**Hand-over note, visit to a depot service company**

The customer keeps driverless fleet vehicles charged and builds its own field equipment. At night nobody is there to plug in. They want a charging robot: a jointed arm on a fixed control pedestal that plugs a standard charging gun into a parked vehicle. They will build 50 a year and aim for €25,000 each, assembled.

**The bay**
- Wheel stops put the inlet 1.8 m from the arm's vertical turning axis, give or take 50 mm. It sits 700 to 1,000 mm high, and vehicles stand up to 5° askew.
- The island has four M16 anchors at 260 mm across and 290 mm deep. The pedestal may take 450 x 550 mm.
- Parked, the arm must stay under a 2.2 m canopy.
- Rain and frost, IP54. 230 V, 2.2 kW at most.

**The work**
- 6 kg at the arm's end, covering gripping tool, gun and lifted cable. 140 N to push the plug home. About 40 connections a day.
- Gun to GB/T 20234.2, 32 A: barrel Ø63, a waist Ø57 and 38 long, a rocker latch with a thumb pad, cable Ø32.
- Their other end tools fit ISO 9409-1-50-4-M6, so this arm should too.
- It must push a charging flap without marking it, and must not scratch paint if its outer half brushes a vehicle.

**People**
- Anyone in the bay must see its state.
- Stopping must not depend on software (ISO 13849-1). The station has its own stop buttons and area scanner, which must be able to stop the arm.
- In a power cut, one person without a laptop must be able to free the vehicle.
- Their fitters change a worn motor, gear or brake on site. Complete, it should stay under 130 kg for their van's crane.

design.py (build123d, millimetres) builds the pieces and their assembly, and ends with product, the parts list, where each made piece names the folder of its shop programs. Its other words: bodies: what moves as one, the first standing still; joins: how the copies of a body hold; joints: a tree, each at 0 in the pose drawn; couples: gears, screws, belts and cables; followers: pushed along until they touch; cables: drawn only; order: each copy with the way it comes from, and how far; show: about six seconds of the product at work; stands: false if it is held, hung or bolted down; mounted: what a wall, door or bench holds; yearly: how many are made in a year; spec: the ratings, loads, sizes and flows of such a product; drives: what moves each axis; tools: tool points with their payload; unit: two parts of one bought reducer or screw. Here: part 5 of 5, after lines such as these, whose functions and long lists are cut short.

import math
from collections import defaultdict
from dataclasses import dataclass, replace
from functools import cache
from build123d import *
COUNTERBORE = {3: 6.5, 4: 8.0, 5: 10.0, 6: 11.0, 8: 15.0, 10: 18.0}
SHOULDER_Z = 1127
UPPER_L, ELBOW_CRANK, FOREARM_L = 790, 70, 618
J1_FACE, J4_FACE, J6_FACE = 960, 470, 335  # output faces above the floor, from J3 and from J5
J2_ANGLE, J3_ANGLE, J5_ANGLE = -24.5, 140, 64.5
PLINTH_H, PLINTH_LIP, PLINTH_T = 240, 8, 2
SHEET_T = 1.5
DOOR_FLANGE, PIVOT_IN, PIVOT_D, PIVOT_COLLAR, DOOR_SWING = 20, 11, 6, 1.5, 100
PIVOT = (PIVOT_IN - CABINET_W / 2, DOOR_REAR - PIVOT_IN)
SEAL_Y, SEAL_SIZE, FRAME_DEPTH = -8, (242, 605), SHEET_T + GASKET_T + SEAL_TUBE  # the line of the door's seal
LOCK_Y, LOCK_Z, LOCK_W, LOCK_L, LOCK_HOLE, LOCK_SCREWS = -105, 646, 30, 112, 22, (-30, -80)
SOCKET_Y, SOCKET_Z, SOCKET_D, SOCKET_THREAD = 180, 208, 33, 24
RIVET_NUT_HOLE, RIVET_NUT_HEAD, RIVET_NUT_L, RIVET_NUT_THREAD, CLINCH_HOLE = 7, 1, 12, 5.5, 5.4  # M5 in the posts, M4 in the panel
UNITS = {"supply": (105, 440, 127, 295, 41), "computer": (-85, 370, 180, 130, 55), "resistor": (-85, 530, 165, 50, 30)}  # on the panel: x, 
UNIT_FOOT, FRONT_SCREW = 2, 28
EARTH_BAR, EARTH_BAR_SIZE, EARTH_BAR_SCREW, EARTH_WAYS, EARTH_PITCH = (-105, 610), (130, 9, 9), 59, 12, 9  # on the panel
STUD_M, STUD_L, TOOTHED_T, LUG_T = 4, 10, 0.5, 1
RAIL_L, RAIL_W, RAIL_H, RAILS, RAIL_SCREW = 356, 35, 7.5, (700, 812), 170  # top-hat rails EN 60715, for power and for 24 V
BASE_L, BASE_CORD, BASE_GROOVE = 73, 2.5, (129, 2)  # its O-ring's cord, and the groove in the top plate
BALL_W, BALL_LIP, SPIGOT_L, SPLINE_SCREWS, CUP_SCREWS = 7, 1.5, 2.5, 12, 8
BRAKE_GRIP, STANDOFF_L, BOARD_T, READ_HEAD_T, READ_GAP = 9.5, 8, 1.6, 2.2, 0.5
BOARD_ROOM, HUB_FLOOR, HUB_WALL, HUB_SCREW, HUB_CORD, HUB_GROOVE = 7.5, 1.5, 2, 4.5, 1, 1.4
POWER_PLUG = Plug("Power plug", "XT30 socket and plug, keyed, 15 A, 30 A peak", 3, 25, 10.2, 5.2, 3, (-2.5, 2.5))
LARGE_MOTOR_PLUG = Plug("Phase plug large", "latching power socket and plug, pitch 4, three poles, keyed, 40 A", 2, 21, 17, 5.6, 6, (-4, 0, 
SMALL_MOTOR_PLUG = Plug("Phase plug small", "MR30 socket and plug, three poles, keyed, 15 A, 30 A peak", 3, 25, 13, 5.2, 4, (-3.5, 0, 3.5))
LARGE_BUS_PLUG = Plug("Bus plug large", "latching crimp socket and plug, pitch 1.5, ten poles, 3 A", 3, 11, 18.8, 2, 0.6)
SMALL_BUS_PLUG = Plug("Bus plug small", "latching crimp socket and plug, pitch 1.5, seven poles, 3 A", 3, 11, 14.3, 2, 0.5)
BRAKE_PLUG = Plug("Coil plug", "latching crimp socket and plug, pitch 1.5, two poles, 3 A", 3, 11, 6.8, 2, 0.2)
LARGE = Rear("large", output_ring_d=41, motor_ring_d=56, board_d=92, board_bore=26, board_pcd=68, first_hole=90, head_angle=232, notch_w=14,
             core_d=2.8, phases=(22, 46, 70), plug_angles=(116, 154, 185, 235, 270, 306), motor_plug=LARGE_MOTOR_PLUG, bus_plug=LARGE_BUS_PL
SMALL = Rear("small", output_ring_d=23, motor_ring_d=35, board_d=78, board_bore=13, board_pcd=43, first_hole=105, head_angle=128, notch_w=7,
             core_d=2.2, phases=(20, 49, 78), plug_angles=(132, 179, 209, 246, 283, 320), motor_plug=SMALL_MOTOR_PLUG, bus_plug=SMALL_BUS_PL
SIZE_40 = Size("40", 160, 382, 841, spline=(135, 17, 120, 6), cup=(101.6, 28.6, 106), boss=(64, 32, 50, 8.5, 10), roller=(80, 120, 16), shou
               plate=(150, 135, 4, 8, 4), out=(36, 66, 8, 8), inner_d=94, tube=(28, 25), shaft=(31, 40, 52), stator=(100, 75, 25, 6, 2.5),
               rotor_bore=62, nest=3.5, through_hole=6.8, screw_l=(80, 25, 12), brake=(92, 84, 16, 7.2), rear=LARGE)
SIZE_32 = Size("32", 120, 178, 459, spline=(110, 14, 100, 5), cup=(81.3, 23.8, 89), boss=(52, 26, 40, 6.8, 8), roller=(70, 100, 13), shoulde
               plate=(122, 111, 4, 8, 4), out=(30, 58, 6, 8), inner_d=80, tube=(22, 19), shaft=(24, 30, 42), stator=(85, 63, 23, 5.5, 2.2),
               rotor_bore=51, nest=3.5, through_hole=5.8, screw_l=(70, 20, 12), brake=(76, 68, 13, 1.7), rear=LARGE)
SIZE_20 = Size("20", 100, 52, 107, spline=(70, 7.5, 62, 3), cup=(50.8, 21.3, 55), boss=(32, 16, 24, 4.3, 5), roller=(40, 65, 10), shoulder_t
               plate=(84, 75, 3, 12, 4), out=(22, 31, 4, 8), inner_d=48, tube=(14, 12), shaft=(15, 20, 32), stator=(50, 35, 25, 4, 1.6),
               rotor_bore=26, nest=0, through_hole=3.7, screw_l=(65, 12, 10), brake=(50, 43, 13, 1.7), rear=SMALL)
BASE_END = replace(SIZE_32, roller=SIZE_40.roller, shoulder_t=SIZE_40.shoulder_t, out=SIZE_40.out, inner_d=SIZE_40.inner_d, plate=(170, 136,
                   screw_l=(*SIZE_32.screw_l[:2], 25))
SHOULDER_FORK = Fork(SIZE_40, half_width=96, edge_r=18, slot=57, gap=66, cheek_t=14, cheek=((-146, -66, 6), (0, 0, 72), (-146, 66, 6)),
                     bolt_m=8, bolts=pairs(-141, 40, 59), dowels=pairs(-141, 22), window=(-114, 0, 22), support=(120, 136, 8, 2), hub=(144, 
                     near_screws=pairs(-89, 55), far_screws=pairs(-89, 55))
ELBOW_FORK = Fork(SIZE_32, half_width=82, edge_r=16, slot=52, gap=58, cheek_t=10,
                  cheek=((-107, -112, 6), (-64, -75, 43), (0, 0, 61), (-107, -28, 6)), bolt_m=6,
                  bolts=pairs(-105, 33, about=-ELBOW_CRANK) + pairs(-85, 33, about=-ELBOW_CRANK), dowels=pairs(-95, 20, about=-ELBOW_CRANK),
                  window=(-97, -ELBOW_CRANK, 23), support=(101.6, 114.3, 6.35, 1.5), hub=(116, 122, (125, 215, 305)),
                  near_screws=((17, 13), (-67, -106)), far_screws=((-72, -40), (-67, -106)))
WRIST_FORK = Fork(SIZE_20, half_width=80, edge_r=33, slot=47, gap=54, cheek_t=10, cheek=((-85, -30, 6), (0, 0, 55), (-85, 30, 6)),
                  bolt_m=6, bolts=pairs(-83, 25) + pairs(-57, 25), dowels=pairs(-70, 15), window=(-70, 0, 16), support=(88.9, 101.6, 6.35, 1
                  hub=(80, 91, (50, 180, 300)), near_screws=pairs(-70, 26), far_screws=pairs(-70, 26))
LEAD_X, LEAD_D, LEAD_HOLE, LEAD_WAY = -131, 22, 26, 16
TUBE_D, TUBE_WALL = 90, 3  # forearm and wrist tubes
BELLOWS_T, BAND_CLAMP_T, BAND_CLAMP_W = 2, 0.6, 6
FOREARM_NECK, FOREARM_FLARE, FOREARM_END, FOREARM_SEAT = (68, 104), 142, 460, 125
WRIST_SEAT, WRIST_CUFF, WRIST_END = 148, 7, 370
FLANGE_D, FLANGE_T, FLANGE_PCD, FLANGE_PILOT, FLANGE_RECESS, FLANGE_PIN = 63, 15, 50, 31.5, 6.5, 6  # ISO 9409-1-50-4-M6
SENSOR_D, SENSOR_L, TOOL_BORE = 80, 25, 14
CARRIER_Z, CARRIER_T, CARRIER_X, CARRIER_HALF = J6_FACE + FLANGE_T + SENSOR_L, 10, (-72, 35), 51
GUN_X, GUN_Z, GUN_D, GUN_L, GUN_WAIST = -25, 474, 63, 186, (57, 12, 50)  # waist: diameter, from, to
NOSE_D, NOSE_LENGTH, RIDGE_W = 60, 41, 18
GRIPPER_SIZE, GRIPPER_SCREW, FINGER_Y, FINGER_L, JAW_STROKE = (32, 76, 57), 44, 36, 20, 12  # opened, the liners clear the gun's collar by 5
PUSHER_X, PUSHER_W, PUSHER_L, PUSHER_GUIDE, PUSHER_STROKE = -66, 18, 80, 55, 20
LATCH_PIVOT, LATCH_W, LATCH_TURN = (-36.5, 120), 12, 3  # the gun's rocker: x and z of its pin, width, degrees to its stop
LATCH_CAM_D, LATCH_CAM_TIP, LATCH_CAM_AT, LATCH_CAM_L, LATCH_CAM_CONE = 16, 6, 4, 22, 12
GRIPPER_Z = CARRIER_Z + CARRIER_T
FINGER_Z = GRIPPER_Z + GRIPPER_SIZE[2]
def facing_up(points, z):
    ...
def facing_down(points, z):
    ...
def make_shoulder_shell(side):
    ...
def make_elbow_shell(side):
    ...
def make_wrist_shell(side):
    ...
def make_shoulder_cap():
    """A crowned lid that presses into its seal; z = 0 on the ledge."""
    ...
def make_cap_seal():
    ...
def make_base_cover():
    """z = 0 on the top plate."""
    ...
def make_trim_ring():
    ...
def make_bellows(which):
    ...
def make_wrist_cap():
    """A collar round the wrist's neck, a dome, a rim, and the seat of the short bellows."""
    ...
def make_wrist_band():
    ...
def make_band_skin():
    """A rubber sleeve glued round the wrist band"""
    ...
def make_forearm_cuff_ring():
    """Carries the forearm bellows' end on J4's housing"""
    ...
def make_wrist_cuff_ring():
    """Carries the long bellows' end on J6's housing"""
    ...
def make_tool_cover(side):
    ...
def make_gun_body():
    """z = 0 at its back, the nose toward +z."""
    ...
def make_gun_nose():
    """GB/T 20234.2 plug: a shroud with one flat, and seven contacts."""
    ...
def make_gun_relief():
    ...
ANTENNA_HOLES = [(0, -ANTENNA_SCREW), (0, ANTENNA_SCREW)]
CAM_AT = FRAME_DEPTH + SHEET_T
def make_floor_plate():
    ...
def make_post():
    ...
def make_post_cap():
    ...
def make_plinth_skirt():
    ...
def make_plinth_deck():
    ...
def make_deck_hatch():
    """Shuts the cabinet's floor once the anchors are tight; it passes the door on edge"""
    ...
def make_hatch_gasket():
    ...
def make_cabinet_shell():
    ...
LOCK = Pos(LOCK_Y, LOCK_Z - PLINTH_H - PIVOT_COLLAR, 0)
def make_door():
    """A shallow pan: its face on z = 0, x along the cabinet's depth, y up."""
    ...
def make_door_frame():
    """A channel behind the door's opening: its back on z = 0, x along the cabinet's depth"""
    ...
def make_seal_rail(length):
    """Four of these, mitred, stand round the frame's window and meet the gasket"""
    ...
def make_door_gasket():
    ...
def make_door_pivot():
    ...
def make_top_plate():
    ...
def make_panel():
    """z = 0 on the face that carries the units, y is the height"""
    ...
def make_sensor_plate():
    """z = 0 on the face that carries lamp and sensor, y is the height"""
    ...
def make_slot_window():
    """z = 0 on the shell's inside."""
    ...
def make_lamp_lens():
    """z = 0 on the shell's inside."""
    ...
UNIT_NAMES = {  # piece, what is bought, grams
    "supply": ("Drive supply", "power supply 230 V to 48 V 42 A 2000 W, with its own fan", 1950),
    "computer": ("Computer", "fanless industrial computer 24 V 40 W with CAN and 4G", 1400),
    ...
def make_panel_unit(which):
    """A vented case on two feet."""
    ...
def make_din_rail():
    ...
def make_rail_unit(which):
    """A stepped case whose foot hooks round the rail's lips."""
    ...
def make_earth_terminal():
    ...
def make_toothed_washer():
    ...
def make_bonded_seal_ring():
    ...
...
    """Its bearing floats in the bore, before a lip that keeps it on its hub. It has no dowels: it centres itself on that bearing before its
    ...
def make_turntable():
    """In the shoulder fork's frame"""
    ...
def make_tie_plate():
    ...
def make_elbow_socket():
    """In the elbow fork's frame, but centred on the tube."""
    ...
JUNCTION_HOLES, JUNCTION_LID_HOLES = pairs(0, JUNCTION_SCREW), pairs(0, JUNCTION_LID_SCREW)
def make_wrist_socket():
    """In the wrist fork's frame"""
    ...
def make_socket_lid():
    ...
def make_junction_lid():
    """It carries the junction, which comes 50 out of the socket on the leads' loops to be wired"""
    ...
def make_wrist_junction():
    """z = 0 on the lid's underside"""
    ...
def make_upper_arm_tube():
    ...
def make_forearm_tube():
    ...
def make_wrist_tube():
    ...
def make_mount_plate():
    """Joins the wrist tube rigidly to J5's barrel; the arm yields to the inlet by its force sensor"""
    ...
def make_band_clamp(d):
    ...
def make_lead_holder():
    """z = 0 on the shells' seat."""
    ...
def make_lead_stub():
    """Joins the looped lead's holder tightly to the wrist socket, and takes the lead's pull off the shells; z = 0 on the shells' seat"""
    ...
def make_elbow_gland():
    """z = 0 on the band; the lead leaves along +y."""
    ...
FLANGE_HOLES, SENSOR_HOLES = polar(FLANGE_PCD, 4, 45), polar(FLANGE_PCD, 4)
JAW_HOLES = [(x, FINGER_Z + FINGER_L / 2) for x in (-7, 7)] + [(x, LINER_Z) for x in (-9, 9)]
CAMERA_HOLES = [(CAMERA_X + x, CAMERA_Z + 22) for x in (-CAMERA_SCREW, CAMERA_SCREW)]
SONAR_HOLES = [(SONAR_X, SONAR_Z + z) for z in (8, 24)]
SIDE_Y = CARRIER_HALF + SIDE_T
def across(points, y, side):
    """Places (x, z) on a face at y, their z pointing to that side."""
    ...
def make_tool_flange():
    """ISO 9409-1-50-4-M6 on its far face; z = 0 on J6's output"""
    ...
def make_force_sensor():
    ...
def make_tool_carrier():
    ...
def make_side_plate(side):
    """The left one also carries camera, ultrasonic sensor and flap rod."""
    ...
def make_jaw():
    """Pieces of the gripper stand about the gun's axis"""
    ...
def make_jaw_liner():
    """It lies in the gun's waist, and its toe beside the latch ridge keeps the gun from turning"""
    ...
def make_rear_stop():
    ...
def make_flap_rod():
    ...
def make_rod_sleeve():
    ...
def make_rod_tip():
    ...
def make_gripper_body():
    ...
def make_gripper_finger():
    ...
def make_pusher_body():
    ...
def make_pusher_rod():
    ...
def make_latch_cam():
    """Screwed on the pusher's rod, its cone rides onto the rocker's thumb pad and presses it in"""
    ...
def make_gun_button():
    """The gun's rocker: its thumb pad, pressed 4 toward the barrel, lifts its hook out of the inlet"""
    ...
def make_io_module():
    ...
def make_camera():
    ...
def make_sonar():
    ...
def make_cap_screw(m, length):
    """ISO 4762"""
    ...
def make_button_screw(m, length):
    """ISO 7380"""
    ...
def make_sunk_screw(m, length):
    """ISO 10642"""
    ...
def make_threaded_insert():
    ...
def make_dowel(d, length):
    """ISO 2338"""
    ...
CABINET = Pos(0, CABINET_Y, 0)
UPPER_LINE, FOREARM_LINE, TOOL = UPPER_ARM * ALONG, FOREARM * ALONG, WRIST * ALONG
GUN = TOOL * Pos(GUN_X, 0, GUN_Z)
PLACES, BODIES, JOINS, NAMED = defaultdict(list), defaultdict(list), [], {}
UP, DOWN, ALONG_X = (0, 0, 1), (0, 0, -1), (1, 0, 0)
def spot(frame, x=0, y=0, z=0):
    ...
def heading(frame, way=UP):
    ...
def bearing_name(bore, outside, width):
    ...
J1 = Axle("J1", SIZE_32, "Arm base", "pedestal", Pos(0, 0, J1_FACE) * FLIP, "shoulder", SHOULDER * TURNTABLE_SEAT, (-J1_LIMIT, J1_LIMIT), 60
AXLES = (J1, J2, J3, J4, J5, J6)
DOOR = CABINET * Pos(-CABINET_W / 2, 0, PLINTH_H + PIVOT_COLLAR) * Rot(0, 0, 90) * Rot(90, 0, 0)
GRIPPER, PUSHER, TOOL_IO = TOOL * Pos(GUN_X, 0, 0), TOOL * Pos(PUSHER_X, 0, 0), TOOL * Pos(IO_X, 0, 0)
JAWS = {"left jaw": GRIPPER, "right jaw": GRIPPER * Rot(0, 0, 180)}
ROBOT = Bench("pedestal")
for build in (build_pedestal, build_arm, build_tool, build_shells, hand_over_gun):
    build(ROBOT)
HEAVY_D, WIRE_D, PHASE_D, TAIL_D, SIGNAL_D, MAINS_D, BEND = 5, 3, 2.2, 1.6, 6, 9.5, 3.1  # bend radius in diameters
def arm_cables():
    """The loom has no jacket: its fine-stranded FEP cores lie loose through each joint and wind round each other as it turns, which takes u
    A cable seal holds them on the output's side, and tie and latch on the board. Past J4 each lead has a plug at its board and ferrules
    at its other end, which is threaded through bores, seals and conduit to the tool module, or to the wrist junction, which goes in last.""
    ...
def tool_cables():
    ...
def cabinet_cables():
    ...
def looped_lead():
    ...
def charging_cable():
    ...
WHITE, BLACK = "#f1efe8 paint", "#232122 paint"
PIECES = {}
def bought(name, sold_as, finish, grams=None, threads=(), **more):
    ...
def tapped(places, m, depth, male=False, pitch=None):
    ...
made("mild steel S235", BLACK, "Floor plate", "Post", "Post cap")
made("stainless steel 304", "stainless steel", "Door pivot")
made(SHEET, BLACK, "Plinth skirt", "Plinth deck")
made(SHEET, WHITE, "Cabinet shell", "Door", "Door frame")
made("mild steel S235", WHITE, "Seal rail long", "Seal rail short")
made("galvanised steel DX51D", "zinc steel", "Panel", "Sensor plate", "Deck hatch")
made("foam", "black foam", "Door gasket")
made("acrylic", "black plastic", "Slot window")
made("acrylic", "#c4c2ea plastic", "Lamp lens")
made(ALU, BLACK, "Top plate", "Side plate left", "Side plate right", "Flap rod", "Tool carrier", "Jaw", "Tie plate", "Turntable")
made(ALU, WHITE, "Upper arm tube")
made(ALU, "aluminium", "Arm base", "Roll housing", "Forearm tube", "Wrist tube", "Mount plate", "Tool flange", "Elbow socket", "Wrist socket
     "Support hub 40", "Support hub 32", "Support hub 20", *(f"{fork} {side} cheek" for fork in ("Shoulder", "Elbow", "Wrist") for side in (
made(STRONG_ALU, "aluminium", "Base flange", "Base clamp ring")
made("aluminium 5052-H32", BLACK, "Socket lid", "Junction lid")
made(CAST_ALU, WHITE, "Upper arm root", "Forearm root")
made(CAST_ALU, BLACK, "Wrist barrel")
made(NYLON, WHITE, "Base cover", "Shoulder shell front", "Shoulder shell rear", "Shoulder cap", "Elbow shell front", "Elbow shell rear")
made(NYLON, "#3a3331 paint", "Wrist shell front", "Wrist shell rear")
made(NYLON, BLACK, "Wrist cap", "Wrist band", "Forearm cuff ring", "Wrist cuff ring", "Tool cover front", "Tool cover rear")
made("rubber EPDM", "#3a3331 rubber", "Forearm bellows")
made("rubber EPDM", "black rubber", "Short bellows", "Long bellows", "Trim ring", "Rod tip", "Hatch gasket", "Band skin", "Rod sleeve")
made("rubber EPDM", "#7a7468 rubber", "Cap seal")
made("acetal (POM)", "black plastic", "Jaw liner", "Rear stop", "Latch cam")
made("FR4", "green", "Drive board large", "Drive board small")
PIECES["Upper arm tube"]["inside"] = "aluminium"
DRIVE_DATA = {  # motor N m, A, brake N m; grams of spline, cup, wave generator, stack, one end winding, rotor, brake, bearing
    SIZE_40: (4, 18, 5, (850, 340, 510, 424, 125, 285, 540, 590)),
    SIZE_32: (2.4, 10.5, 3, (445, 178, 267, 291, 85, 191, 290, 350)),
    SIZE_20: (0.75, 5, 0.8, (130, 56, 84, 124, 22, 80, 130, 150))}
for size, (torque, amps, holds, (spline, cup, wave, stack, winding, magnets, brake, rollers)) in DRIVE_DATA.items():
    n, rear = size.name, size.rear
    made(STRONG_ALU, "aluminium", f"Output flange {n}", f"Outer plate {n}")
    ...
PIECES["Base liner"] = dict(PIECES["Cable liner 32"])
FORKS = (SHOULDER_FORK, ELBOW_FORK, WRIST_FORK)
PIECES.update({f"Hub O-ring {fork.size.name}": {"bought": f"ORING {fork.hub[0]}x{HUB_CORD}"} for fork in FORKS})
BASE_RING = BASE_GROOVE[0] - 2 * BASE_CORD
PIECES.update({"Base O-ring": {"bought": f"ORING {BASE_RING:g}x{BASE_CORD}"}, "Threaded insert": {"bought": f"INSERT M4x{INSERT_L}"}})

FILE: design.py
for plug in (POWER_PLUG, LARGE_MOTOR_PLUG, SMALL_MOTOR_PLUG, LARGE_BUS_PLUG, SMALL_BUS_PLUG, BRAKE_PLUG):
    bought(plug.name, plug.sold_as, "yellow plastic" if plug.height > 2 else "black plastic", plug.grams)
bought("Cable tie", "cable tie 2.5 x 100", "black plastic", material="PA6", flexible=True)
bought("Wrist junction", "push-in distribution block, nine poles of three ways, 1.5 mm2, 17 A", "light grey plastic", 30, tapped(facing_up(JUNCTION_HOLES, 0), 3, 6))
BALL_BEARINGS = [(*size.shaft[1:], BALL_W) for size in DRIVE_DATA] + [fork.support[:3] for fork in FORKS]
for sizes in BALL_BEARINGS:
    for ring in ("inner", "outer"):
        bought(f"{bearing_name(*sizes)} {ring}", "sealed thin section ball bearing {:g} x {:g} x {:g}".format(*sizes), "steel", material="bearing steel 100Cr6")
bought("Read head", "magnetic ring read head, 5 x 5, surface mounted", "black plastic", 0.2)
bought("Standoff", "hexagon standoff M3 x 8, male and female", "brass", 1.6, tapped([Location()], 3, 6, True) + tapped([Pos(0, 0, STANDOFF_L)], 3, 6))

for which, (name, sold_as, grams) in UNIT_NAMES.items():
    bought(name, sold_as, "aluminium" if which in UNITS else "light grey plastic", grams)
bought("Mounting rail", f"top-hat rail EN 60715 35 x 7.5, {RAIL_L} long", "zinc steel", 120)
bought("Earth terminal", "ring terminal M4, 2.5 mm2, for the earth stud", "brass", 2)
bought("Earth bar", f"earth terminal bar, {EARTH_WAYS} ways, 6 mm2", "brass", 75)
bought("Rivet nut", "blind rivet nut M5, flat head, sheet 0.5-3, steel", "zinc steel", 2, tapped([Pos(0, 0, RIVET_NUT_THREAD - RIVET_NUT_L)], 5, RIVET_NUT_THREAD))
PIECES.update({"Clinch nut": {"bought": "CLINCH M4"}, "Clinch stud": {"bought": f"STUD M{STUD_M}x{STUD_L}"}, "Nylon insert nut": {"bought": "ISO10511 M4"}})
BONDED_SEAL_UNIT = "bonded seal M10, 10.7 x 16 x 1.5, nitrile"
bought("Bonded seal ring", BONDED_SEAL_UNIT, "stainless steel", material="stainless steel 304")
bought("Bonded seal lip", BONDED_SEAL_UNIT, "black rubber", material="rubber NBR")
bought("Screw plug", f"flush plug for a counterbore of {COUNTERBORE[10]:g}", "black rubber", material="rubber EPDM")
bought("Toothed washer", "toothed lock washer DIN 6797 A, M4", "zinc steel", material="spring steel")
bought("Mains gland", "cable gland M20 for 6 to 12", "black plastic", 12, tapped([Location()], 20, 10, True))
bought("Signal gland", "cable gland M20 for 4 to 8", "black plastic", 12, tapped([Location()], 20, 10, True))
for name, use in (("Service socket", "Ethernet"), ("Rescue socket", "two poles, 24 V 10 A")):
    bought(name, f"panel socket M24, {use}, with cap", "black plastic", 35, tapped([Location()], SOCKET_THREAD, 20, True, 1.5))
for thread in (20, SOCKET_THREAD):
    bought(f"Lock nut M{thread}", f"gland lock nut M{thread} x 1.5", "black plastic", 3, tapped([Location()], thread, 5, pitch=1.5))
bought("Status lamp", "RGB status lamp module 24 V 2 W", "white plastic", 80, tapped(facing_down([(-FRONT_SCREW, 0), (FRONT_SCREW, 0)], 0), 4, 8))
bought("Beacon", "RGB dome beacon 24 V 2 W, IP65, with M20 base and gasket", "white plastic", 60, tapped([Location()], 20, 16, True))
bought("Presence sensor", "infrared depth sensor 24 V 3 W", "black plastic", 90, tapped(facing_down([(-FRONT_SCREW, 0), (FRONT_SCREW, 0)], 0), 4, 8))
bought("Fan", "axial fan 120 x 120 x 25, 24 V 4 W, 135 m3/h", "black plastic", 170)
bought("Fan louvre", "filter louvre for a 120 fan, IP54", "light grey plastic", 90)
STOP_SWITCH, DOOR_LOCK = "emergency stop switch 22 mm, two break contacts, 24 V", "quarter-turn cabinet lock with handle and cam"
bought("Stop button", STOP_SWITCH, "red plastic", 35, tapped([Pos(0, 0, -SHEET_T)], 22, 12.5, True, 1))
bought("Stop contacts", STOP_SWITCH, "black plastic", 45, tapped([Pos(0, 0, -SHEET_T)], 22, 14, pitch=1))
for name, sold_as, finish in (("Selector", "rotary switch 22 mm, four positions, 24 V 4 A, IP65", "black plastic"),
                              ("Release", "key switch 22 mm with spring return, one make and two break contacts, 24 V 4 A, IP65", "steel")):
    bought(f"{name} switch", sold_as, finish, 25, tapped([Pos(0, 0, -SHEET_T)], 22, 12.5, True, 1))
    bought(f"{name} contacts", sold_as, "black plastic", 35, tapped([Pos(0, 0, -SHEET_T)], 22, 14, pitch=1))
bought("Antenna", "4G and Wi-Fi block antenna", "black plastic", 50, tapped(facing_down(ANTENNA_HOLES, 0), 4, 9))
bought("Lock body", DOOR_LOCK, "dark grey paint", 130, tapped(facing_up([(0, y) for y in LOCK_SCREWS], 0), 4, 6))
bought("Lock handle", DOOR_LOCK, "dark grey paint", 45, tapped([Pos(0, 0, CAM_AT)], 6, 9))
bought("Lock cam", DOOR_LOCK, "zinc steel", 22)
for d in (TUBE_D, FOREARM_SEAT, WRIST_SEAT):
    bought(f"Band clamp {d + 2 * BELLOWS_T:g}", f"band clamp {d + 2 * BELLOWS_T:g} x {BAND_CLAMP_W}, coated", BLACK, material="stainless steel 304", flexible=True)
bought("Lead holder", f"conduit grommet for {LEAD_D}, hole {LEAD_HOLE}", "black rubber", 9, material="rubber EPDM")
bought("Tool cable seal", f"slit grommet for one lead, hole {SIZE_20.tube[1] + 4}", "black rubber", material="rubber EPDM")
bought("Elbow gland", f"90 degree swivel conduit fitting M20 for {LEAD_D}", "#3a3331 plastic", 28, tapped([Location()], 20, 16, True))
bought("Force sensor", "six-axis force sensor 500 N, 24 V, ISO 9409-1-50", "aluminium", 300, tapped(facing_up(SENSOR_HOLES, SENSOR_L), 6, 10))
GRIPPER_UNIT, PUSHER_UNIT, GUN_UNIT = "servo actuator, parallel gripper 24 V 20 W, 140 N, 12 a jaw, with hand release", "linear actuator 24 V 5 W, 40 N", "charging gun GB/T 20234.2, 32 A"
bought("Gripper body", GRIPPER_UNIT, "blackened steel", 330, tapped([Pos(0, 0, FINGER_Z)], 6, 12))
bought("Gripper finger", GRIPPER_UNIT, "steel", 45, tapped(across(JAW_HOLES[:2], FINGER_Y, 1), 4, 9))
bought("Pusher body", PUSHER_UNIT, "black plastic", 60)
bought("Pusher rod", PUSHER_UNIT, "steel", 25, tapped([Pos(0, 0, GUN_Z + LATCH_CAM_AT + 9)], 5, 9, True))
bought("Tool module", "CAN input and output module with bus terminator and enable input, 24 V and 5 V, 30 W", "black plastic", 70)
bought("Camera", "stereo depth camera with on-board pose finding and CAN, 5 V 3 W", "black plastic", 130, tapped(across(CAMERA_HOLES, SIDE_Y, -1), 4, 7))
bought("Ultrasonic sensor", "ultrasonic sensor 24 V 1 W", "black plastic", 15, tapped(across(SONAR_HOLES, CARRIER_HALF, 1), 4, 7))
for name, finish, grams in (("Gun body", "#dcdbd8 plastic", 520), ("Gun nose", "black plastic", 180), ("Gun relief", "black rubber", 20), ("Gun button", "black plastic", 3)):
    bought(name, GUN_UNIT, finish, grams)
STANDARDS = {"Cap screw": "ISO4762", "Button screw": "ISO7380", "Countersunk screw": "ISO10642", "Dowel": "ISO2338"}
for name in PLACES:
    kind, _, sizes = name.rpartition(" ")
    if kind in STANDARDS:
        PIECES[name] = {"bought": f"{STANDARDS[kind]} {sizes}"}


# ================================================================ motion
def hinge(name, parent, child, frame, way, **more):
    return {"name": name, "type": "hinge", "on": parent, "moves": child, "at": spot(frame), "axis": heading(frame, way), **more}


def slide(name, child, frame, way, stroke, **more):
    return {"name": name, "type": "slide", "on": "tool", "moves": child, "at": spot(frame), "axis": heading(frame, way), "range": [0, stroke], **more}


def axle_joints(axle):
    way, bodies = (UP, (axle.out_body, axle.case_body)) if axle.housing_moves else (DOWN, (axle.case_body, axle.out_body))
    return [hinge(axle.name, *bodies, axle.case, way, range=list(axle.limits)), hinge(axle.rotor_body, axle.case_body, axle.rotor_body, axle.case, way)]


def aim(reach, height):
    """J2, J3 and J5 that put the wrist's joint at a reach and a height, with the gun level."""
    upper, crank = math.hypot(UPPER_L, ELBOW_CRANK), math.atan2(ELBOW_CRANK, UPPER_L)
    span = math.hypot(reach, height - SHOULDER_Z)
    lean = math.atan2(reach, height - SHOULDER_Z) - math.acos((upper**2 + span**2 - FOREARM_L**2) / (2 * upper * span)) - crank
    fold = math.pi - math.acos((upper**2 + FOREARM_L**2 - span**2) / (2 * upper * FOREARM_L)) + crank
    j2, j3 = math.degrees(lean), math.degrees(fold)
    return {"J2": round(j2 - J2_ANGLE, 1), "J3": round(j3 - J3_ANGLE, 1), "J5": round(90 - j2 - j3 - J5_ANGLE, 1)}


INLET_REACH, INLET_Z, INLET_TURN, APPROACH = 960, 800, 50, 110  # the wrist's place at a car's inlet

if __name__ == "__main__":
    assembly = Compound(children=[
        *[at * make_floor_plate() for at in PLACES["Floor plate"]],  # Floor plate
        *[at * make_post() for at in PLACES["Post"]],  # Post
        *[at * make_post_cap() for at in PLACES["Post cap"]],  # Post cap
        *[at * make_plinth_skirt() for at in PLACES["Plinth skirt"]],  # Plinth skirt
        *[at * make_plinth_deck() for at in PLACES["Plinth deck"]],  # Plinth deck
        *[at * make_door_pivot() for at in PLACES["Door pivot"]],  # Door pivot
        *[at * make_clinch_stud() for at in PLACES["Clinch stud"]],  # Clinch stud
        *[at * make_toothed_washer() for at in PLACES["Toothed washer"]],  # Toothed washer
        *[at * make_earth_terminal() for at in PLACES["Earth terminal"]],  # Earth terminal
        *[at * make_nylon_insert_nut() for at in PLACES["Nylon insert nut"]],  # Nylon insert nut
        *[at * make_gland(10) for at in PLACES["Mains gland"]],  # Mains gland
        *[at * make_gland(SIGNAL_D) for at in PLACES["Signal gland"]],  # Signal gland
        *[at * make_hatch_gasket() for at in PLACES["Hatch gasket"]],  # Hatch gasket
        *[at * make_deck_hatch() for at in PLACES["Deck hatch"]],  # Deck hatch
        *[at * make_lock_nut(20) for at in PLACES["Lock nut M20"]],  # Lock nut M20
        *[at * make_service_socket() for at in PLACES["Service socket"]],  # Service socket
        *[at * make_lock_nut(24) for at in PLACES["Lock nut M24"]],  # Lock nut M24
        *[at * make_rivet_nut() for at in PLACES["Rivet nut"]],  # Rivet nut
        *[at * make_sensor_plate() for at in PLACES["Sensor plate"]],  # Sensor plate
        *[at * make_status_lamp() for at in PLACES["Status lamp"]],  # Status lamp
        *[at * make_presence_sensor() for at in PLACES["Presence sensor"]],  # Presence sensor
        *[at * make_beacon() for at in PLACES["Beacon"]],  # Beacon
        *[at * make_panel() for at in PLACES["Panel"]],  # Panel
        *[at * make_clinch_nut() for at in PLACES["Clinch nut"]],  # Clinch nut
        *[at * make_panel_unit("supply") for at in PLACES["Drive supply"]],  # Drive supply
        *[at * make_panel_unit("computer") for at in PLACES["Computer"]],  # Computer
        *[at * make_panel_unit("resistor") for at in PLACES["Braking resistor"]],  # Braking resistor
        *[at * make_din_rail() for at in PLACES["Mounting rail"]],  # Mounting rail
        *[at * make_earth_bar() for at in PLACES["Earth bar"]],  # Earth bar
        *[at * make_rail_unit("isolator") for at in PLACES["Isolator"]],  # Isolator
        *[at * make_rail_unit("breaker") for at in PLACES["Breaker"]],  # Breaker
        *[at * make_rail_unit("surge") for at in PLACES["Surge protector"]],  # Surge protector
        *[at * make_rail_unit("logic") for at in PLACES["Logic supply"]],  # Logic supply
        *[at * make_rail_unit("safety") for at in PLACES["Safety relay"]],  # Safety relay
        *[at * make_rail_unit("contactor 1") for at in PLACES["Contactor A"]],  # Contactor A
        *[at * make_rail_unit("contactor 2") for at in PLACES["Contactor B"]],  # Contactor B
        *[at * make_rail_unit("terminals") for at in PLACES["Terminals"]],  # Terminals
        *[at * make_rail_unit("fuse") for at in PLACES["Arm fuse"]],  # Arm fuse
        *[at * make_rail_unit("battery") for at in PLACES["Backup supply"]],  # Backup supply
        *[at * make_rail_unit("pulse") for at in PLACES["Pulse relay"]],  # Pulse relay
        *[at * make_rail_unit("heater") for at in PLACES["Cabinet heater"]],  # Cabinet heater
        *[at * make_cabinet_shell() for at in PLACES["Cabinet shell"]],  # Cabinet shell
        *[at * make_door_frame() for at in PLACES["Door frame"]],  # Door frame
        *[at * make_seal_rail(SEAL_SIZE[1]) for at in PLACES["Seal rail long"]],  # Seal rail long
        *[at * make_seal_rail(SEAL_SIZE[0]) for at in PLACES["Seal rail short"]],  # Seal rail short
        *[at * make_slot_window() for at in PLACES["Slot window"]],  # Slot window
        *[at * make_lamp_lens() for at in PLACES["Lamp lens"]],  # Lamp lens
        *[at * make_filter_fan() for at in PLACES["Fan"]],  # Fan
        *[at * make_fan_louvre() for at in PLACES["Fan louvre"]],  # Fan louvre
        *[at * make_stop_button() for at in PLACES["Stop button"]],  # Stop button
        *[at * make_stop_contacts() for at in PLACES["Stop contacts"]],  # Stop contacts
        *[at * make_service_socket() for at in PLACES["Rescue socket"]],  # Rescue socket
        *[at * make_switch_head(6) for at in PLACES["Selector switch"]],  # Selector switch
        *[at * make_stop_contacts() for at in PLACES["Selector contacts"]],  # Selector contacts
        *[at * make_switch_head(2.5) for at in PLACES["Release switch"]],  # Release switch
        *[at * make_stop_contacts() for at in PLACES["Release contacts"]],  # Release contacts
        *[at * make_antenna() for at in PLACES["Antenna"]],  # Antenna
        *[at * make_door() for at in PLACES["Door"]],  # Door
        *[at * make_door_gasket() for at in PLACES["Door gasket"]],  # Door gasket
        *[at * make_lock_body() for at in PLACES["Lock body"]],  # Lock body
        *[at * make_lock_handle() for at in PLACES["Lock handle"]],  # Lock handle
        *[at * make_lock_cam() for at in PLACES["Lock cam"]],  # Lock cam
        *[at * make_top_plate() for at in PLACES["Top plate"]],  # Top plate
        *[at * make_bonded_seal_ring() for at in PLACES["Bonded seal ring"]],  # Bonded seal ring
        *[at * make_bonded_seal_lip() for at in PLACES["Bonded seal lip"]],  # Bonded seal lip
        *[at * make_screw_plug() for at in PLACES["Screw plug"]],  # Screw plug
        *[at * make_output_flange(SIZE_32) for at in PLACES["Output flange 32"]],  # Output flange 32
        *[at * make_roller_inner(SIZE_32) for at in PLACES["Roller bearing 32 inner"]],  # Roller bearing 32 inner
        *[at * make_roller_outer(SIZE_32) for at in PLACES["Roller bearing 32 outer"]],  # Roller bearing 32 outer
        *[at * make_central_tube(SIZE_32) for at in PLACES["Central tube 32"]],  # Central tube 32
        *[at * make_cable_liner(SIZE_32) for at in PLACES["Cable liner 32"]],  # Cable liner 32
        *[at * make_outer_plate(SIZE_32) for at in PLACES["Outer plate 32"]],  # Outer plate 32
        *[at * make_lip_seal(SIZE_32) for at in PLACES["Lip seal 32"]],  # Lip seal 32
        *[at * make_arm_base() for at in PLACES["Arm base"]],  # Arm base
        *[at * make_o_ring(BASE_RING, BASE_CORD) for at in PLACES["Base O-ring"]],  # Base O-ring
        *[at * make_output_flange(BASE_END, J1.rise) for at in PLACES["Base flange"]],  # Base flange
        *[at * make_cable_liner(SIZE_32, J1.rise) for at in PLACES["Base liner"]],  # Base liner
        *[at * make_base_clamp_ring() for at in PLACES["Base clamp ring"]],  # Base clamp ring
        *[at * make_inner_plate(SIZE_32) for at in PLACES["Inner plate 32"]],  # Inner plate 32
        *[at * make_circular_spline(SIZE_32) for at in PLACES["Circular spline 32"]],  # Circular spline 32
        *[at * make_flexspline(SIZE_32) for at in PLACES["Flexspline 32"]],  # Flexspline 32
        *[at * make_cup_washer(SIZE_32) for at in PLACES["Cup washer 32"]],  # Cup washer 32
        *[at * make_v_ring(SIZE_32) for at in PLACES["V-ring 32"]],  # V-ring 32
        *[at * make_motor_shaft(SIZE_32) for at in PLACES["Motor shaft 32"]],  # Motor shaft 32
        *[at * make_rotor(SIZE_32) for at in PLACES["Rotor 32"]],  # Rotor 32

        *[at * make_ball_inner(*BALL_BEARINGS[1]) for at in PLACES["Bearing 30x42 inner"]],  # Bearing 30x42 inner
        *[at * make_ball_outer(*BALL_BEARINGS[1]) for at in PLACES["Bearing 30x42 outer"]],  # Bearing 30x42 outer
        *[at * make_motor_housing(SIZE_32) for at in PLACES["Motor housing 32"]],  # Motor housing 32
        *[at * make_stator(SIZE_32) for at in PLACES["Stator 32"]],  # Stator 32
        *[at * make_end_winding(SIZE_32) for at in PLACES["End winding 32"]],  # End winding 32
        *[at * make_end_shield(SIZE_32) for at in PLACES["End shield 32"]],  # End shield 32
        *[at * make_wave_generator(SIZE_32) for at in PLACES["Wave generator 32"]],  # Wave generator 32
        *[at * make_brake_body(SIZE_32) for at in PLACES["Brake body 32"]],  # Brake body 32
        *[at * make_brake_disc(SIZE_32) for at in PLACES["Brake disc 32"]],  # Brake disc 32
        *[at * make_motor_ring(SIZE_32) for at in PLACES["Motor encoder ring 32"]],  # Motor encoder ring 32
        *[at * make_output_ring(SIZE_32) for at in PLACES["Output encoder ring 32"]],  # Output encoder ring 32
        *[at * make_tube_bush(SIZE_32) for at in PLACES["Tube bush 32"]],  # Tube bush 32
        *[at * make_wave_spring(SIZE_32) for at in PLACES["Wave spring 32"]],  # Wave spring 32
        *[at * make_cable_seal(SIZE_32) for at in PLACES["Cable seal 32"]],  # Cable seal 32
        *[at * make_o_ring(ELBOW_FORK.hub[0], HUB_CORD) for at in PLACES["Hub O-ring 32"]],  # Hub O-ring 32
        *[at * make_standoff() for at in PLACES["Standoff"]],  # Standoff
        *[at * make_drive_board(LARGE) for at in PLACES["Drive board large"]],  # Drive board large
        *[at * make_read_head() for at in PLACES["Read head"]],  # Read head
        *[at * make_plug(POWER_PLUG) for at in PLACES["Power plug"]],  # Power plug
        *[at * make_plug(LARGE_MOTOR_PLUG) for at in PLACES["Phase plug large"]],  # Phase plug large
        *[at * make_plug(SMALL_MOTOR_PLUG) for at in PLACES["Phase plug small"]],  # Phase plug small
        *[at * make_plug(LARGE_BUS_PLUG) for at in PLACES["Bus plug large"]],  # Bus plug large
        *[at * make_plug(SMALL_BUS_PLUG) for at in PLACES["Bus plug small"]],  # Bus plug small
        *[at * make_plug(BRAKE_PLUG) for at in PLACES["Coil plug"]],  # Coil plug
        *[at * make_cable_tie() for at in PLACES["Cable tie"]],  # Cable tie
        *[at * make_base_cover() for at in PLACES["Base cover"]],  # Base cover
        *[at * make_turntable() for at in PLACES["Turntable"]],  # Turntable
        *[at * make_output_flange(SIZE_40) for at in PLACES["Output flange 40"]],  # Output flange 40
        *[at * make_roller_inner(SIZE_40) for at in PLACES["Roller bearing 40 inner"]],  # Roller bearing 40 inner
        *[at * make_roller_outer(SIZE_40) for at in PLACES["Roller bearing 40 outer"]],  # Roller bearing 40 outer
        *[at * make_central_tube(SIZE_40) for at in PLACES["Central tube 40"]],  # Central tube 40
        *[at * make_cable_liner(SIZE_40) for at in PLACES["Cable liner 40"]],  # Cable liner 40
        *[at * make_outer_plate(SIZE_40) for at in PLACES["Outer plate 40"]],  # Outer plate 40
        *[at * make_lip_seal(SIZE_40) for at in PLACES["Lip seal 40"]],  # Lip seal 40
        *[at * make_upper_arm_root() for at in PLACES["Upper arm root"]],  # Upper arm root
        *[at * make_inner_plate(SIZE_40) for at in PLACES["Inner plate 40"]],  # Inner plate 40
        *[at * make_circular_spline(SIZE_40) for at in PLACES["Circular spline 40"]],  # Circular spline 40
        *[at * make_flexspline(SIZE_40) for at in PLACES["Flexspline 40"]],  # Flexspline 40
        *[at * make_cup_washer(SIZE_40) for at in PLACES["Cup washer 40"]],  # Cup washer 40
        *[at * make_v_ring(SIZE_40) for at in PLACES["V-ring 40"]],  # V-ring 40
        *[at * make_motor_shaft(SIZE_40) for at in PLACES["Motor shaft 40"]],  # Motor shaft 40
        *[at * make_rotor(SIZE_40) for at in PLACES["Rotor 40"]],  # Rotor 40
        *[at * make_ball_inner(*BALL_BEARINGS[0]) for at in PLACES["Bearing 40x52 inner"]],  # Bearing 40x52 inner
        *[at * make_ball_outer(*BALL_BEARINGS[0]) for at in PLACES["Bearing 40x52 outer"]],  # Bearing 40x52 outer
        *[at * make_motor_housing(SIZE_40) for at in PLACES["Motor housing 40"]],  # Motor housing 40
        *[at * make_stator(SIZE_40) for at in PLACES["Stator 40"]],  # Stator 40
        *[at * make_end_winding(SIZE_40) for at in PLACES["End winding 40"]],  # End winding 40
        *[at * make_end_shield(SIZE_40) for at in PLACES["End shield 40"]],  # End shield 40
        *[at * make_wave_generator(SIZE_40) for at in PLACES["Wave generator 40"]],  # Wave generator 40
        *[at * make_brake_body(SIZE_40) for at in PLACES["Brake body 40"]],  # Brake body 40
        *[at * make_brake_disc(SIZE_40) for at in PLACES["Brake disc 40"]],  # Brake disc 40
        *[at * make_motor_ring(SIZE_40) for at in PLACES["Motor encoder ring 40"]],  # Motor encoder ring 40
        *[at * make_output_ring(SIZE_40) for at in PLACES["Output encoder ring 40"]],  # Output encoder ring 40
        *[at * make_tube_bush(SIZE_40) for at in PLACES["Tube bush 40"]],  # Tube bush 40
        *[at * make_wave_spring(SIZE_40) for at in PLACES["Wave spring 40"]],  # Wave spring 40
        *[at * make_cable_seal(SIZE_40) for at in PLACES["Cable seal 40"]],  # Cable seal 40
        *[at * make_o_ring(SHOULDER_FORK.hub[0], HUB_CORD) for at in PLACES["Hub O-ring 40"]],  # Hub O-ring 40
        *[at * make_support_hub(SHOULDER_FORK) for at in PLACES["Support hub 40"]],  # Support hub 40
        *[at * make_ball_inner(*BALL_BEARINGS[3]) for at in PLACES["Bearing 120x136 inner"]],  # Bearing 120x136 inner
        *[at * make_ball_outer(*BALL_BEARINGS[3]) for at in PLACES["Bearing 120x136 outer"]],  # Bearing 120x136 outer
        *[at * make_drive_cheek(SHOULDER_FORK) for at in PLACES["Shoulder drive cheek"]],  # Shoulder drive cheek
        *[at * make_tie_plate() for at in PLACES["Tie plate"]],  # Tie plate
        *[at * make_support_cheek(SHOULDER_FORK) for at in PLACES["Shoulder support cheek"]],  # Shoulder support cheek
        *[at * make_upper_arm_tube() for at in PLACES["Upper arm tube"]],  # Upper arm tube
        *[at * make_trim_ring() for at in PLACES["Trim ring"]],  # Trim ring
        *[at * make_elbow_socket() for at in PLACES["Elbow socket"]],  # Elbow socket
        *[at * make_forearm_root() for at in PLACES["Forearm root"]],  # Forearm root
        *[at * make_support_hub(ELBOW_FORK) for at in PLACES["Support hub 32"]],  # Support hub 32
        *[at * make_ball_inner(*BALL_BEARINGS[4]) for at in PLACES["Bearing 101.6x114.3 inner"]],  # Bearing 101.6x114.3 inner
        *[at * make_ball_outer(*BALL_BEARINGS[4]) for at in PLACES["Bearing 101.6x114.3 outer"]],  # Bearing 101.6x114.3 outer
        *[at * make_drive_cheek(ELBOW_FORK) for at in PLACES["Elbow drive cheek"]],  # Elbow drive cheek
        *[at * make_support_cheek(ELBOW_FORK) for at in PLACES["Elbow support cheek"]],  # Elbow support cheek
        *[at * make_forearm_tube() for at in PLACES["Forearm tube"]],  # Forearm tube
        *[at * make_output_flange(SIZE_20) for at in PLACES["Output flange 20"]],  # Output flange 20
        *[at * make_roller_inner(SIZE_20) for at in PLACES["Roller bearing 20 inner"]],  # Roller bearing 20 inner
        *[at * make_roller_outer(SIZE_20) for at in PLACES["Roller bearing 20 outer"]],  # Roller bearing 20 outer
        *[at * make_central_tube(SIZE_20) for at in PLACES["Central tube 20"]],  # Central tube 20
        *[at * make_cable_liner(SIZE_20) for at in PLACES["Cable liner 20"]],  # Cable liner 20
        *[at * make_outer_plate(SIZE_20) for at in PLACES["Outer plate 20"]],  # Outer plate 20
        *[at * make_lip_seal(SIZE_20) for at in PLACES["Lip seal 20"]],  # Lip seal 20
        *[at * make_roll_housing() for at in PLACES["Roll housing"]],  # Roll housing
        *[at * make_inner_plate(SIZE_20) for at in PLACES["Inner plate 20"]],  # Inner plate 20
        *[at * make_circular_spline(SIZE_20) for at in PLACES["Circular spline 20"]],  # Circular spline 20
        *[at * make_flexspline(SIZE_20) for at in PLACES["Flexspline 20"]],  # Flexspline 20
        *[at * make_cup_washer(SIZE_20) for at in PLACES["Cup washer 20"]],  # Cup washer 20
        *[at * make_v_ring(SIZE_20) for at in PLACES["V-ring 20"]],  # V-ring 20
        *[at * make_motor_shaft(SIZE_20) for at in PLACES["Motor shaft 20"]],  # Motor shaft 20
        *[at * make_rotor(SIZE_20) for at in PLACES["Rotor 20"]],  # Rotor 20
        *[at * make_ball_inner(*BALL_BEARINGS[2]) for at in PLACES["Bearing 20x32 inner"]],  # Bearing 20x32 inner
        *[at * make_ball_outer(*BALL_BEARINGS[2]) for at in PLACES["Bearing 20x32 outer"]],  # Bearing 20x32 outer
        *[at * make_motor_housing(SIZE_20) for at in PLACES["Motor housing 20"]],  # Motor housing 20
        *[at * make_stator(SIZE_20) for at in PLACES["Stator 20"]],  # Stator 20
        *[at * make_end_winding(SIZE_20) for at in PLACES["End winding 20"]],  # End winding 20
        *[at * make_end_shield(SIZE_20) for at in PLACES["End shield 20"]],  # End shield 20
        *[at * make_wave_generator(SIZE_20) for at in PLACES["Wave generator 20"]],  # Wave generator 20
        *[at * make_brake_body(SIZE_20) for at in PLACES["Brake body 20"]],  # Brake body 20
        *[at * make_brake_disc(SIZE_20) for at in PLACES["Brake disc 20"]],  # Brake disc 20
        *[at * make_motor_ring(SIZE_20) for at in PLACES["Motor encoder ring 20"]],  # Motor encoder ring 20
        *[at * make_output_ring(SIZE_20) for at in PLACES["Output encoder ring 20"]],  # Output encoder ring 20
        *[at * make_tube_bush(SIZE_20) for at in PLACES["Tube bush 20"]],  # Tube bush 20
        *[at * make_wave_spring(SIZE_20) for at in PLACES["Wave spring 20"]],  # Wave spring 20
        *[at * make_cable_seal(SIZE_20) for at in PLACES["Cable seal 20"]],  # Cable seal 20
        *[at * make_o_ring(WRIST_FORK.hub[0], HUB_CORD) for at in PLACES["Hub O-ring 20"]],  # Hub O-ring 20
        *[at * make_drive_board(SMALL) for at in PLACES["Drive board small"]],  # Drive board small
        *[at * make_bellows("forearm") for at in PLACES["Forearm bellows"]],  # Forearm bellows
        *[at * make_forearm_cuff_ring() for at in PLACES["Forearm cuff ring"]],  # Forearm cuff ring
        *[at * make_band_clamp(94) for at in PLACES["Band clamp 94"]],  # Band clamp 94
        *[at * make_band_clamp(129) for at in PLACES["Band clamp 129"]],  # Band clamp 129
        *[at * make_wrist_socket() for at in PLACES["Wrist socket"]],  # Wrist socket
        *[at * make_socket_lid() for at in PLACES["Socket lid"]],  # Socket lid
        *[at * make_junction_lid() for at in PLACES["Junction lid"]],  # Junction lid
        *[at * make_lead_stub() for at in PLACES["Lead stub"]],  # Lead stub
        *[at * make_wrist_barrel() for at in PLACES["Wrist barrel"]],  # Wrist barrel
        *[at * make_support_hub(WRIST_FORK) for at in PLACES["Support hub 20"]],  # Support hub 20
        *[at * make_wrist_junction() for at in PLACES["Wrist junction"]],  # Wrist junction
        *[at * make_ball_inner(*BALL_BEARINGS[5]) for at in PLACES["Bearing 88.9x101.6 inner"]],  # Bearing 88.9x101.6 inner
        *[at * make_ball_outer(*BALL_BEARINGS[5]) for at in PLACES["Bearing 88.9x101.6 outer"]],  # Bearing 88.9x101.6 outer
        *[at * make_drive_cheek(WRIST_FORK) for at in PLACES["Wrist drive cheek"]],  # Wrist drive cheek
        *[at * make_support_cheek(WRIST_FORK) for at in PLACES["Wrist support cheek"]],  # Wrist support cheek
        *[at * make_mount_plate() for at in PLACES["Mount plate"]],  # Mount plate
        *[at * make_wrist_cap() for at in PLACES["Wrist cap"]],  # Wrist cap
        *[at * make_wrist_tube() for at in PLACES["Wrist tube"]],  # Wrist tube
        *[at * make_bellows("short") for at in PLACES["Short bellows"]],  # Short bellows
        *[at * make_wrist_band() for at in PLACES["Wrist band"]],  # Wrist band
        *[at * make_band_skin() for at in PLACES["Band skin"]],  # Band skin
        *[at * make_elbow_gland() for at in PLACES["Elbow gland"]],  # Elbow gland
        *[at * make_bellows("long") for at in PLACES["Long bellows"]],  # Long bellows
        *[at * make_wrist_cuff_ring() for at in PLACES["Wrist cuff ring"]],  # Wrist cuff ring
        *[at * make_threaded_insert() for at in PLACES["Threaded insert"]],  # Threaded insert
        *[at * make_band_clamp(152) for at in PLACES["Band clamp 152"]],  # Band clamp 152
        *[at * make_tool_flange() for at in PLACES["Tool flange"]],  # Tool flange
        *[at * make_cable_seal(SIZE_20, bus_only=True) for at in PLACES["Tool cable seal"]],  # Tool cable seal
        *[at * make_force_sensor() for at in PLACES["Force sensor"]],  # Force sensor
        *[at * make_tool_carrier() for at in PLACES["Tool carrier"]],  # Tool carrier
        *[at * make_gripper_body() for at in PLACES["Gripper body"]],  # Gripper body
        *[at * make_gripper_finger() for at in PLACES["Gripper finger"]],  # Gripper finger
        *[at * make_pusher_body() for at in PLACES["Pusher body"]],  # Pusher body
        *[at * make_pusher_rod() for at in PLACES["Pusher rod"]],  # Pusher rod
        *[at * make_latch_cam() for at in PLACES["Latch cam"]],  # Latch cam
        *[at * make_io_module() for at in PLACES["Tool module"]],  # Tool module
        *[at * make_rear_stop() for at in PLACES["Rear stop"]],  # Rear stop
        *[at * make_jaw() for at in PLACES["Jaw"]],  # Jaw
        *[at * make_jaw_liner() for at in PLACES["Jaw liner"]],  # Jaw liner
        *[at * make_side_plate(1) for at in PLACES["Side plate left"]],  # Side plate left
        *[at * make_sonar() for at in PLACES["Ultrasonic sensor"]],  # Ultrasonic sensor
        *[at * make_camera() for at in PLACES["Camera"]],  # Camera
        *[at * make_flap_rod() for at in PLACES["Flap rod"]],  # Flap rod
        *[at * make_rod_sleeve() for at in PLACES["Rod sleeve"]],  # Rod sleeve
        *[at * make_rod_tip() for at in PLACES["Rod tip"]],  # Rod tip
        *[at * make_side_plate(-1) for at in PLACES["Side plate right"]],  # Side plate right
        *[at * make_tool_cover(1) for at in PLACES["Tool cover front"]],  # Tool cover front
        *[at * make_tool_cover(-1) for at in PLACES["Tool cover rear"]],  # Tool cover rear
        *[at * make_shoulder_shell(-1) for at in PLACES["Shoulder shell front"]],  # Shoulder shell front
        *[at * make_cap_seal() for at in PLACES["Cap seal"]],  # Cap seal
        *[at * make_shoulder_cap() for at in PLACES["Shoulder cap"]],  # Shoulder cap
        *[at * make_shoulder_shell(1) for at in PLACES["Shoulder shell rear"]],  # Shoulder shell rear
        *[at * make_elbow_shell(-1) for at in PLACES["Elbow shell front"]],  # Elbow shell front
        *[at * make_elbow_shell(1) for at in PLACES["Elbow shell rear"]],  # Elbow shell rear
        *[at * make_wrist_shell(-1) for at in PLACES["Wrist shell front"]],  # Wrist shell front
        *[at * make_lead_holder() for at in PLACES["Lead holder"]],  # Lead holder
        *[at * make_wrist_shell(1) for at in PLACES["Wrist shell rear"]],  # Wrist shell rear
        *[at * make_gun_body() for at in PLACES["Gun body"]],  # Gun body
        *[at * make_gun_nose() for at in PLACES["Gun nose"]],  # Gun nose
        *[at * make_gun_relief() for at in PLACES["Gun relief"]],  # Gun relief
        *[at * make_gun_button() for at in PLACES["Gun button"]],  # Gun button
        *[at * make_button_screw(3, 16) for at in PLACES["Button screw M3x16"]],  # Button screw M3x16
        *[at * make_button_screw(4, 6) for at in PLACES["Button screw M4x6"]],  # Button screw M4x6
        *[at * make_button_screw(4, 8) for at in PLACES["Button screw M4x8"]],  # Button screw M4x8
        *[at * make_button_screw(4, 10) for at in PLACES["Button screw M4x10"]],  # Button screw M4x10
        *[at * make_button_screw(5, 10) for at in PLACES["Button screw M5x10"]],  # Button screw M5x10
        *[at * make_button_screw(5, 16) for at in PLACES["Button screw M5x16"]],  # Button screw M5x16
        *[at * make_cap_screw(3, 6) for at in PLACES["Cap screw M3x6"]],  # Cap screw M3x6
        *[at * make_cap_screw(3, 8) for at in PLACES["Cap screw M3x8"]],  # Cap screw M3x8
        *[at * make_cap_screw(3, 14) for at in PLACES["Cap screw M3x14"]],  # Cap screw M3x14
        *[at * make_cap_screw(3, 65) for at in PLACES["Cap screw M3x65"]],  # Cap screw M3x65
        *[at * make_cap_screw(4, 10) for at in PLACES["Cap screw M4x10"]],  # Cap screw M4x10
        *[at * make_cap_screw(4, 12) for at in PLACES["Cap screw M4x12"]],  # Cap screw M4x12
        *[at * make_cap_screw(4, 16) for at in PLACES["Cap screw M4x16"]],  # Cap screw M4x16
        *[at * make_cap_screw(5, 12) for at in PLACES["Cap screw M5x12"]],  # Cap screw M5x12
        *[at * make_cap_screw(5, 14) for at in PLACES["Cap screw M5x14"]],  # Cap screw M5x14
        *[at * make_cap_screw(5, 70) for at in PLACES["Cap screw M5x70"]],  # Cap screw M5x70
        *[at * make_cap_screw(6, 12) for at in PLACES["Cap screw M6x12"]],  # Cap screw M6x12
        *[at * make_cap_screw(6, 20) for at in PLACES["Cap screw M6x20"]],  # Cap screw M6x20
        *[at * make_cap_screw(6, 25) for at in PLACES["Cap screw M6x25"]],  # Cap screw M6x25
        *[at * make_cap_screw(6, 80) for at in PLACES["Cap screw M6x80"]],  # Cap screw M6x80
        *[at * make_cap_screw(8, 20) for at in PLACES["Cap screw M8x20"]],  # Cap screw M8x20
        *[at * make_cap_screw(8, 35) for at in PLACES["Cap screw M8x35"]],  # Cap screw M8x35
        *[at * make_cap_screw(10, 25) for at in PLACES["Cap screw M10x25"]],  # Cap screw M10x25
        *[at * make_cap_screw(10, 30) for at in PLACES["Cap screw M10x30"]],  # Cap screw M10x30
        *[at * make_cap_screw(10, 35) for at in PLACES["Cap screw M10x35"]],  # Cap screw M10x35
        *[at * make_sunk_screw(3, 6) for at in PLACES["Countersunk screw M3x6"]],  # Countersunk screw M3x6
        *[at * make_sunk_screw(3, 10) for at in PLACES["Countersunk screw M3x10"]],  # Countersunk screw M3x10
        *[at * make_sunk_screw(4, 10) for at in PLACES["Countersunk screw M4x10"]],  # Countersunk screw M4x10
        *[at * make_sunk_screw(4, 12) for at in PLACES["Countersunk screw M4x12"]],  # Countersunk screw M4x12
        *[at * make_sunk_screw(5, 10) for at in PLACES["Countersunk screw M5x10"]],  # Countersunk screw M5x10
        *[at * make_dowel(3, 12) for at in PLACES["Dowel 3x12"]],  # Dowel 3x12
        *[at * make_dowel(3, 16) for at in PLACES["Dowel 3x16"]],  # Dowel 3x16
        *[at * make_dowel(3, 24) for at in PLACES["Dowel 3x24"]],  # Dowel 3x24
        *[at * make_dowel(6, 16) for at in PLACES["Dowel 6x16"]],  # Dowel 6x16
        *[at * make_dowel(6, 40) for at in PLACES["Dowel 6x40"]],  # Dowel 6x40
        *[at * make_dowel(8, 24) for at in PLACES["Dowel 8x24"]],  # Dowel 8x24
    ])

product = {
    "name": "Automatic EV charging arm on a control pedestal",
    "yearly": 50,
    "pieces": PIECES,
    "bodies": dict(BODIES),
    "joins": JOINS,
    "joints": [*(joint for axle in AXLES for joint in axle_joints(axle)),
               hinge("lock", "door", "lock", DOOR * LOCK, UP, range=[0, 90], holds_by=["Lock cam-1", "Door frame-1"]),
               hinge("door", "pedestal", "door", CABINET * Pos(*PIVOT, PLINTH_H), DOWN, range=[0, DOOR_SWING], after={"lock": 90}),
               *(slide(body, body, at * Pos(0, FINGER_Y, FINGER_Z), (0, 1, 0), JAW_STROKE) for body, at in JAWS.items()),
               slide("latch pusher", "latch pusher", PUSHER * Pos(0, 0, GRIPPER_Z + PUSHER_L), UP, PUSHER_STROKE),
               hinge("gun button", "tool", "gun button", GUN * Pos(LATCH_PIVOT[0], 0, LATCH_PIVOT[1]), (0, -1, 0), range=[0, LATCH_TURN])],
    "couples": [{"follows": axle.rotor_body, "drive": axle.name, "ratio": axle.size.ratio * (1 if axle.housing_moves else -1),
                 "between": [NAMED[axle.name, "wave"], NAMED[axle.name, "cup"]], "unit": True} for axle in AXLES],
    "followers": [{"joint": "gun button", "between": ["Gun button-1", "Latch cam-1"], "toward": -1}],
    # Stretched out level with its payload, J2 holds 380 N m and J3 158; reaching full speed in half a second adds 125 and 40, far below their peaks.
    # Their brakes hold 800 and 360 N m, over twice the weight and under the gears' peaks; J2's stops a descent at full speed in 5 degrees.
    "drives": [*({"joint": axle.name, "by": [NAMED[axle.name, "stator"], NAMED[axle.name, "rotor"]], "rated": axle.size.rated, "peak": axle.size.peak,
                  "speed": axle.speed, "brake": True} for axle in AXLES),
               *({"joint": body, "by": ["Gripper body-1", f"Gripper finger-{k}"], "rated": 140, "peak": 140, "speed": 40, "brake": True} for k, body in enumerate(JAWS, 1)),
               {"joint": "latch pusher", "by": ["Pusher body-1", "Pusher rod-1"], "rated": 40, "peak": 50, "speed": 20}],
    "tools": [{"on": "Tool flange-1", "at": spot(TOOL, z=J6_FACE + FLANGE_T), "payload_kg": 6}],
    # Rails. 230 V 10 A (brown): mains cable, isolator, breaker, surge protector, both supplies.
    # Earth (green): the mains cable's core goes to the earth bar, and from there a wire each to surge protector (6 mm2), both supplies, panel, top plate, door, shell and deck.
    # The 48 V return and the 24 V's 0 V meet at the terminals (black), and are earthed from there by one wire.
    # 48 V (red, black), for the bridges: drive supply, contactors A and B in series, braking resistor, arm fuse, then from board to board, 2.5 mm2 to J4 and 1.5 beyond.
    # The fuse trips above 15 A, or 30 A for 3 s, which every plug and core behind it bears; J2 lifting its full load draws 13 A.
    # 24 V 10 A (blue): logic supply, fused terminals, and from there computer (with lamp, beacon and presence sensor), safety relay, fans, heater, the battery's charger and the arm.
    # The bus (grey, seven cores of 0.25 mm2) carries CAN, 24 V for the boards' logic and the tool (1.6 A), the brakes' 24 V (2.3 A), the enable line, and 0 V on two cores
    # and two poles: 2 A each, and 3 A if both fuses are at their limit. As far as J3 it has up to three more cores, one from each brake's coil to the selector.
    # Each joint's board drives its motor (orange lead; J2 18 A, J1 and J3 10.5 A, wrist 5 A at the crest, twice that at peak, through plugs for 40 A and 15 A),
    # switches its brake (blue lead) and reads both encoder rings with the heads soldered under it. The wrist junction passes J4's outlets on to J5 and, inside the looped lead, to J6.
    # The tool module feeds and reads gripper, latch pusher (through the gripper's second socket), force sensor, camera and ultrasonic sensor.
    # Stop (yellow): the stop button, the release key, or through the guard cable the station's stop buttons and area scanner, drop the safety relay.
    # Its contacts open both contactors and cut the enable line, which shuts every gate driver, and the brakes' 24 V, which also enables the tool's two motors.
    # So torque ends and the brakes close without software, even while a sinking arm feeds the 48 V rail. A further contact tells the computer.
    # The relay closes again only if both contactors' mirror contacts show them open, and only at the station's reset button, on a pair of the guard cable.
    # That button stands with the station's stop buttons, outside the arm's sweep and the scanner's field and in sight of both (ISO 13849-1, 5.2.2).
    # Rescue needs no mains, computer or controller. The battery feeds nothing but the release key, so it stays full, and any 24 V at the rescue socket stands in for it.
    # While the key is held, the pulse relay feeds the brakes' rail for 0.1 s a second, and the selector ties the coil of J1, J2 or J3 to 0 V: 0.6 A, for hours.
    # An arm that nobody props sinks about a degree a pulse. The wrist's brakes slip under a hand at the gun, and a 4 mm key winds the gripper open.
    # A circuit's go and return are drawn as one line, which ends on one of their terminals
    "cables": [looped_lead(), charging_cable(), *arm_cables(), *tool_cables(), *cabinet_cables()],
    "order": ROBOT.steps,

    "show": [{"move": {"J1": INLET_TURN / 5, "J4": 12, "J6": 45, **aim(INLET_REACH - 2 * APPROACH, SHOULDER_Z + 2 * APPROACH)}, "seconds": 1.5},
             {"move": {"J1": INLET_TURN, "J4": 0, "J6": 90, **aim(INLET_REACH - APPROACH, INLET_Z)}, "seconds": 1.2},
             {"move": aim(INLET_REACH, INLET_Z), "seconds": 0.7},
             {"move": dict.fromkeys(JAWS, JAW_STROKE), "seconds": 0.3},
             {"move": dict.fromkeys(JAWS, 0), "seconds": 0.3},
             {"move": {"latch pusher": PUSHER_STROKE}, "seconds": 1},
             {"move": aim(INLET_REACH - APPROACH, INLET_Z), "seconds": 0.5},
             {"move": {"latch pusher": 0, **{axle.name: 0 for axle in AXLES}}, "seconds": 2}],
    "stands": False,
    "mounted": ["Floor plate-1"],  # grouted down on four M16 anchors
    "spec": {"grams": 100000,
             "volts": 230, "watts": 2200, "hot": {"Cabinet heater-1": 80},
             "ip": 54,  # cabinet, joints and links are sealed; the forks' shells round them drain
             "loads": [{"on": "Gun nose-1", "newtons": 140, "way": heading(TOOL, DOWN), "at": spot(GUN, z=GUN_L + NOSE_LENGTH)}]},
}
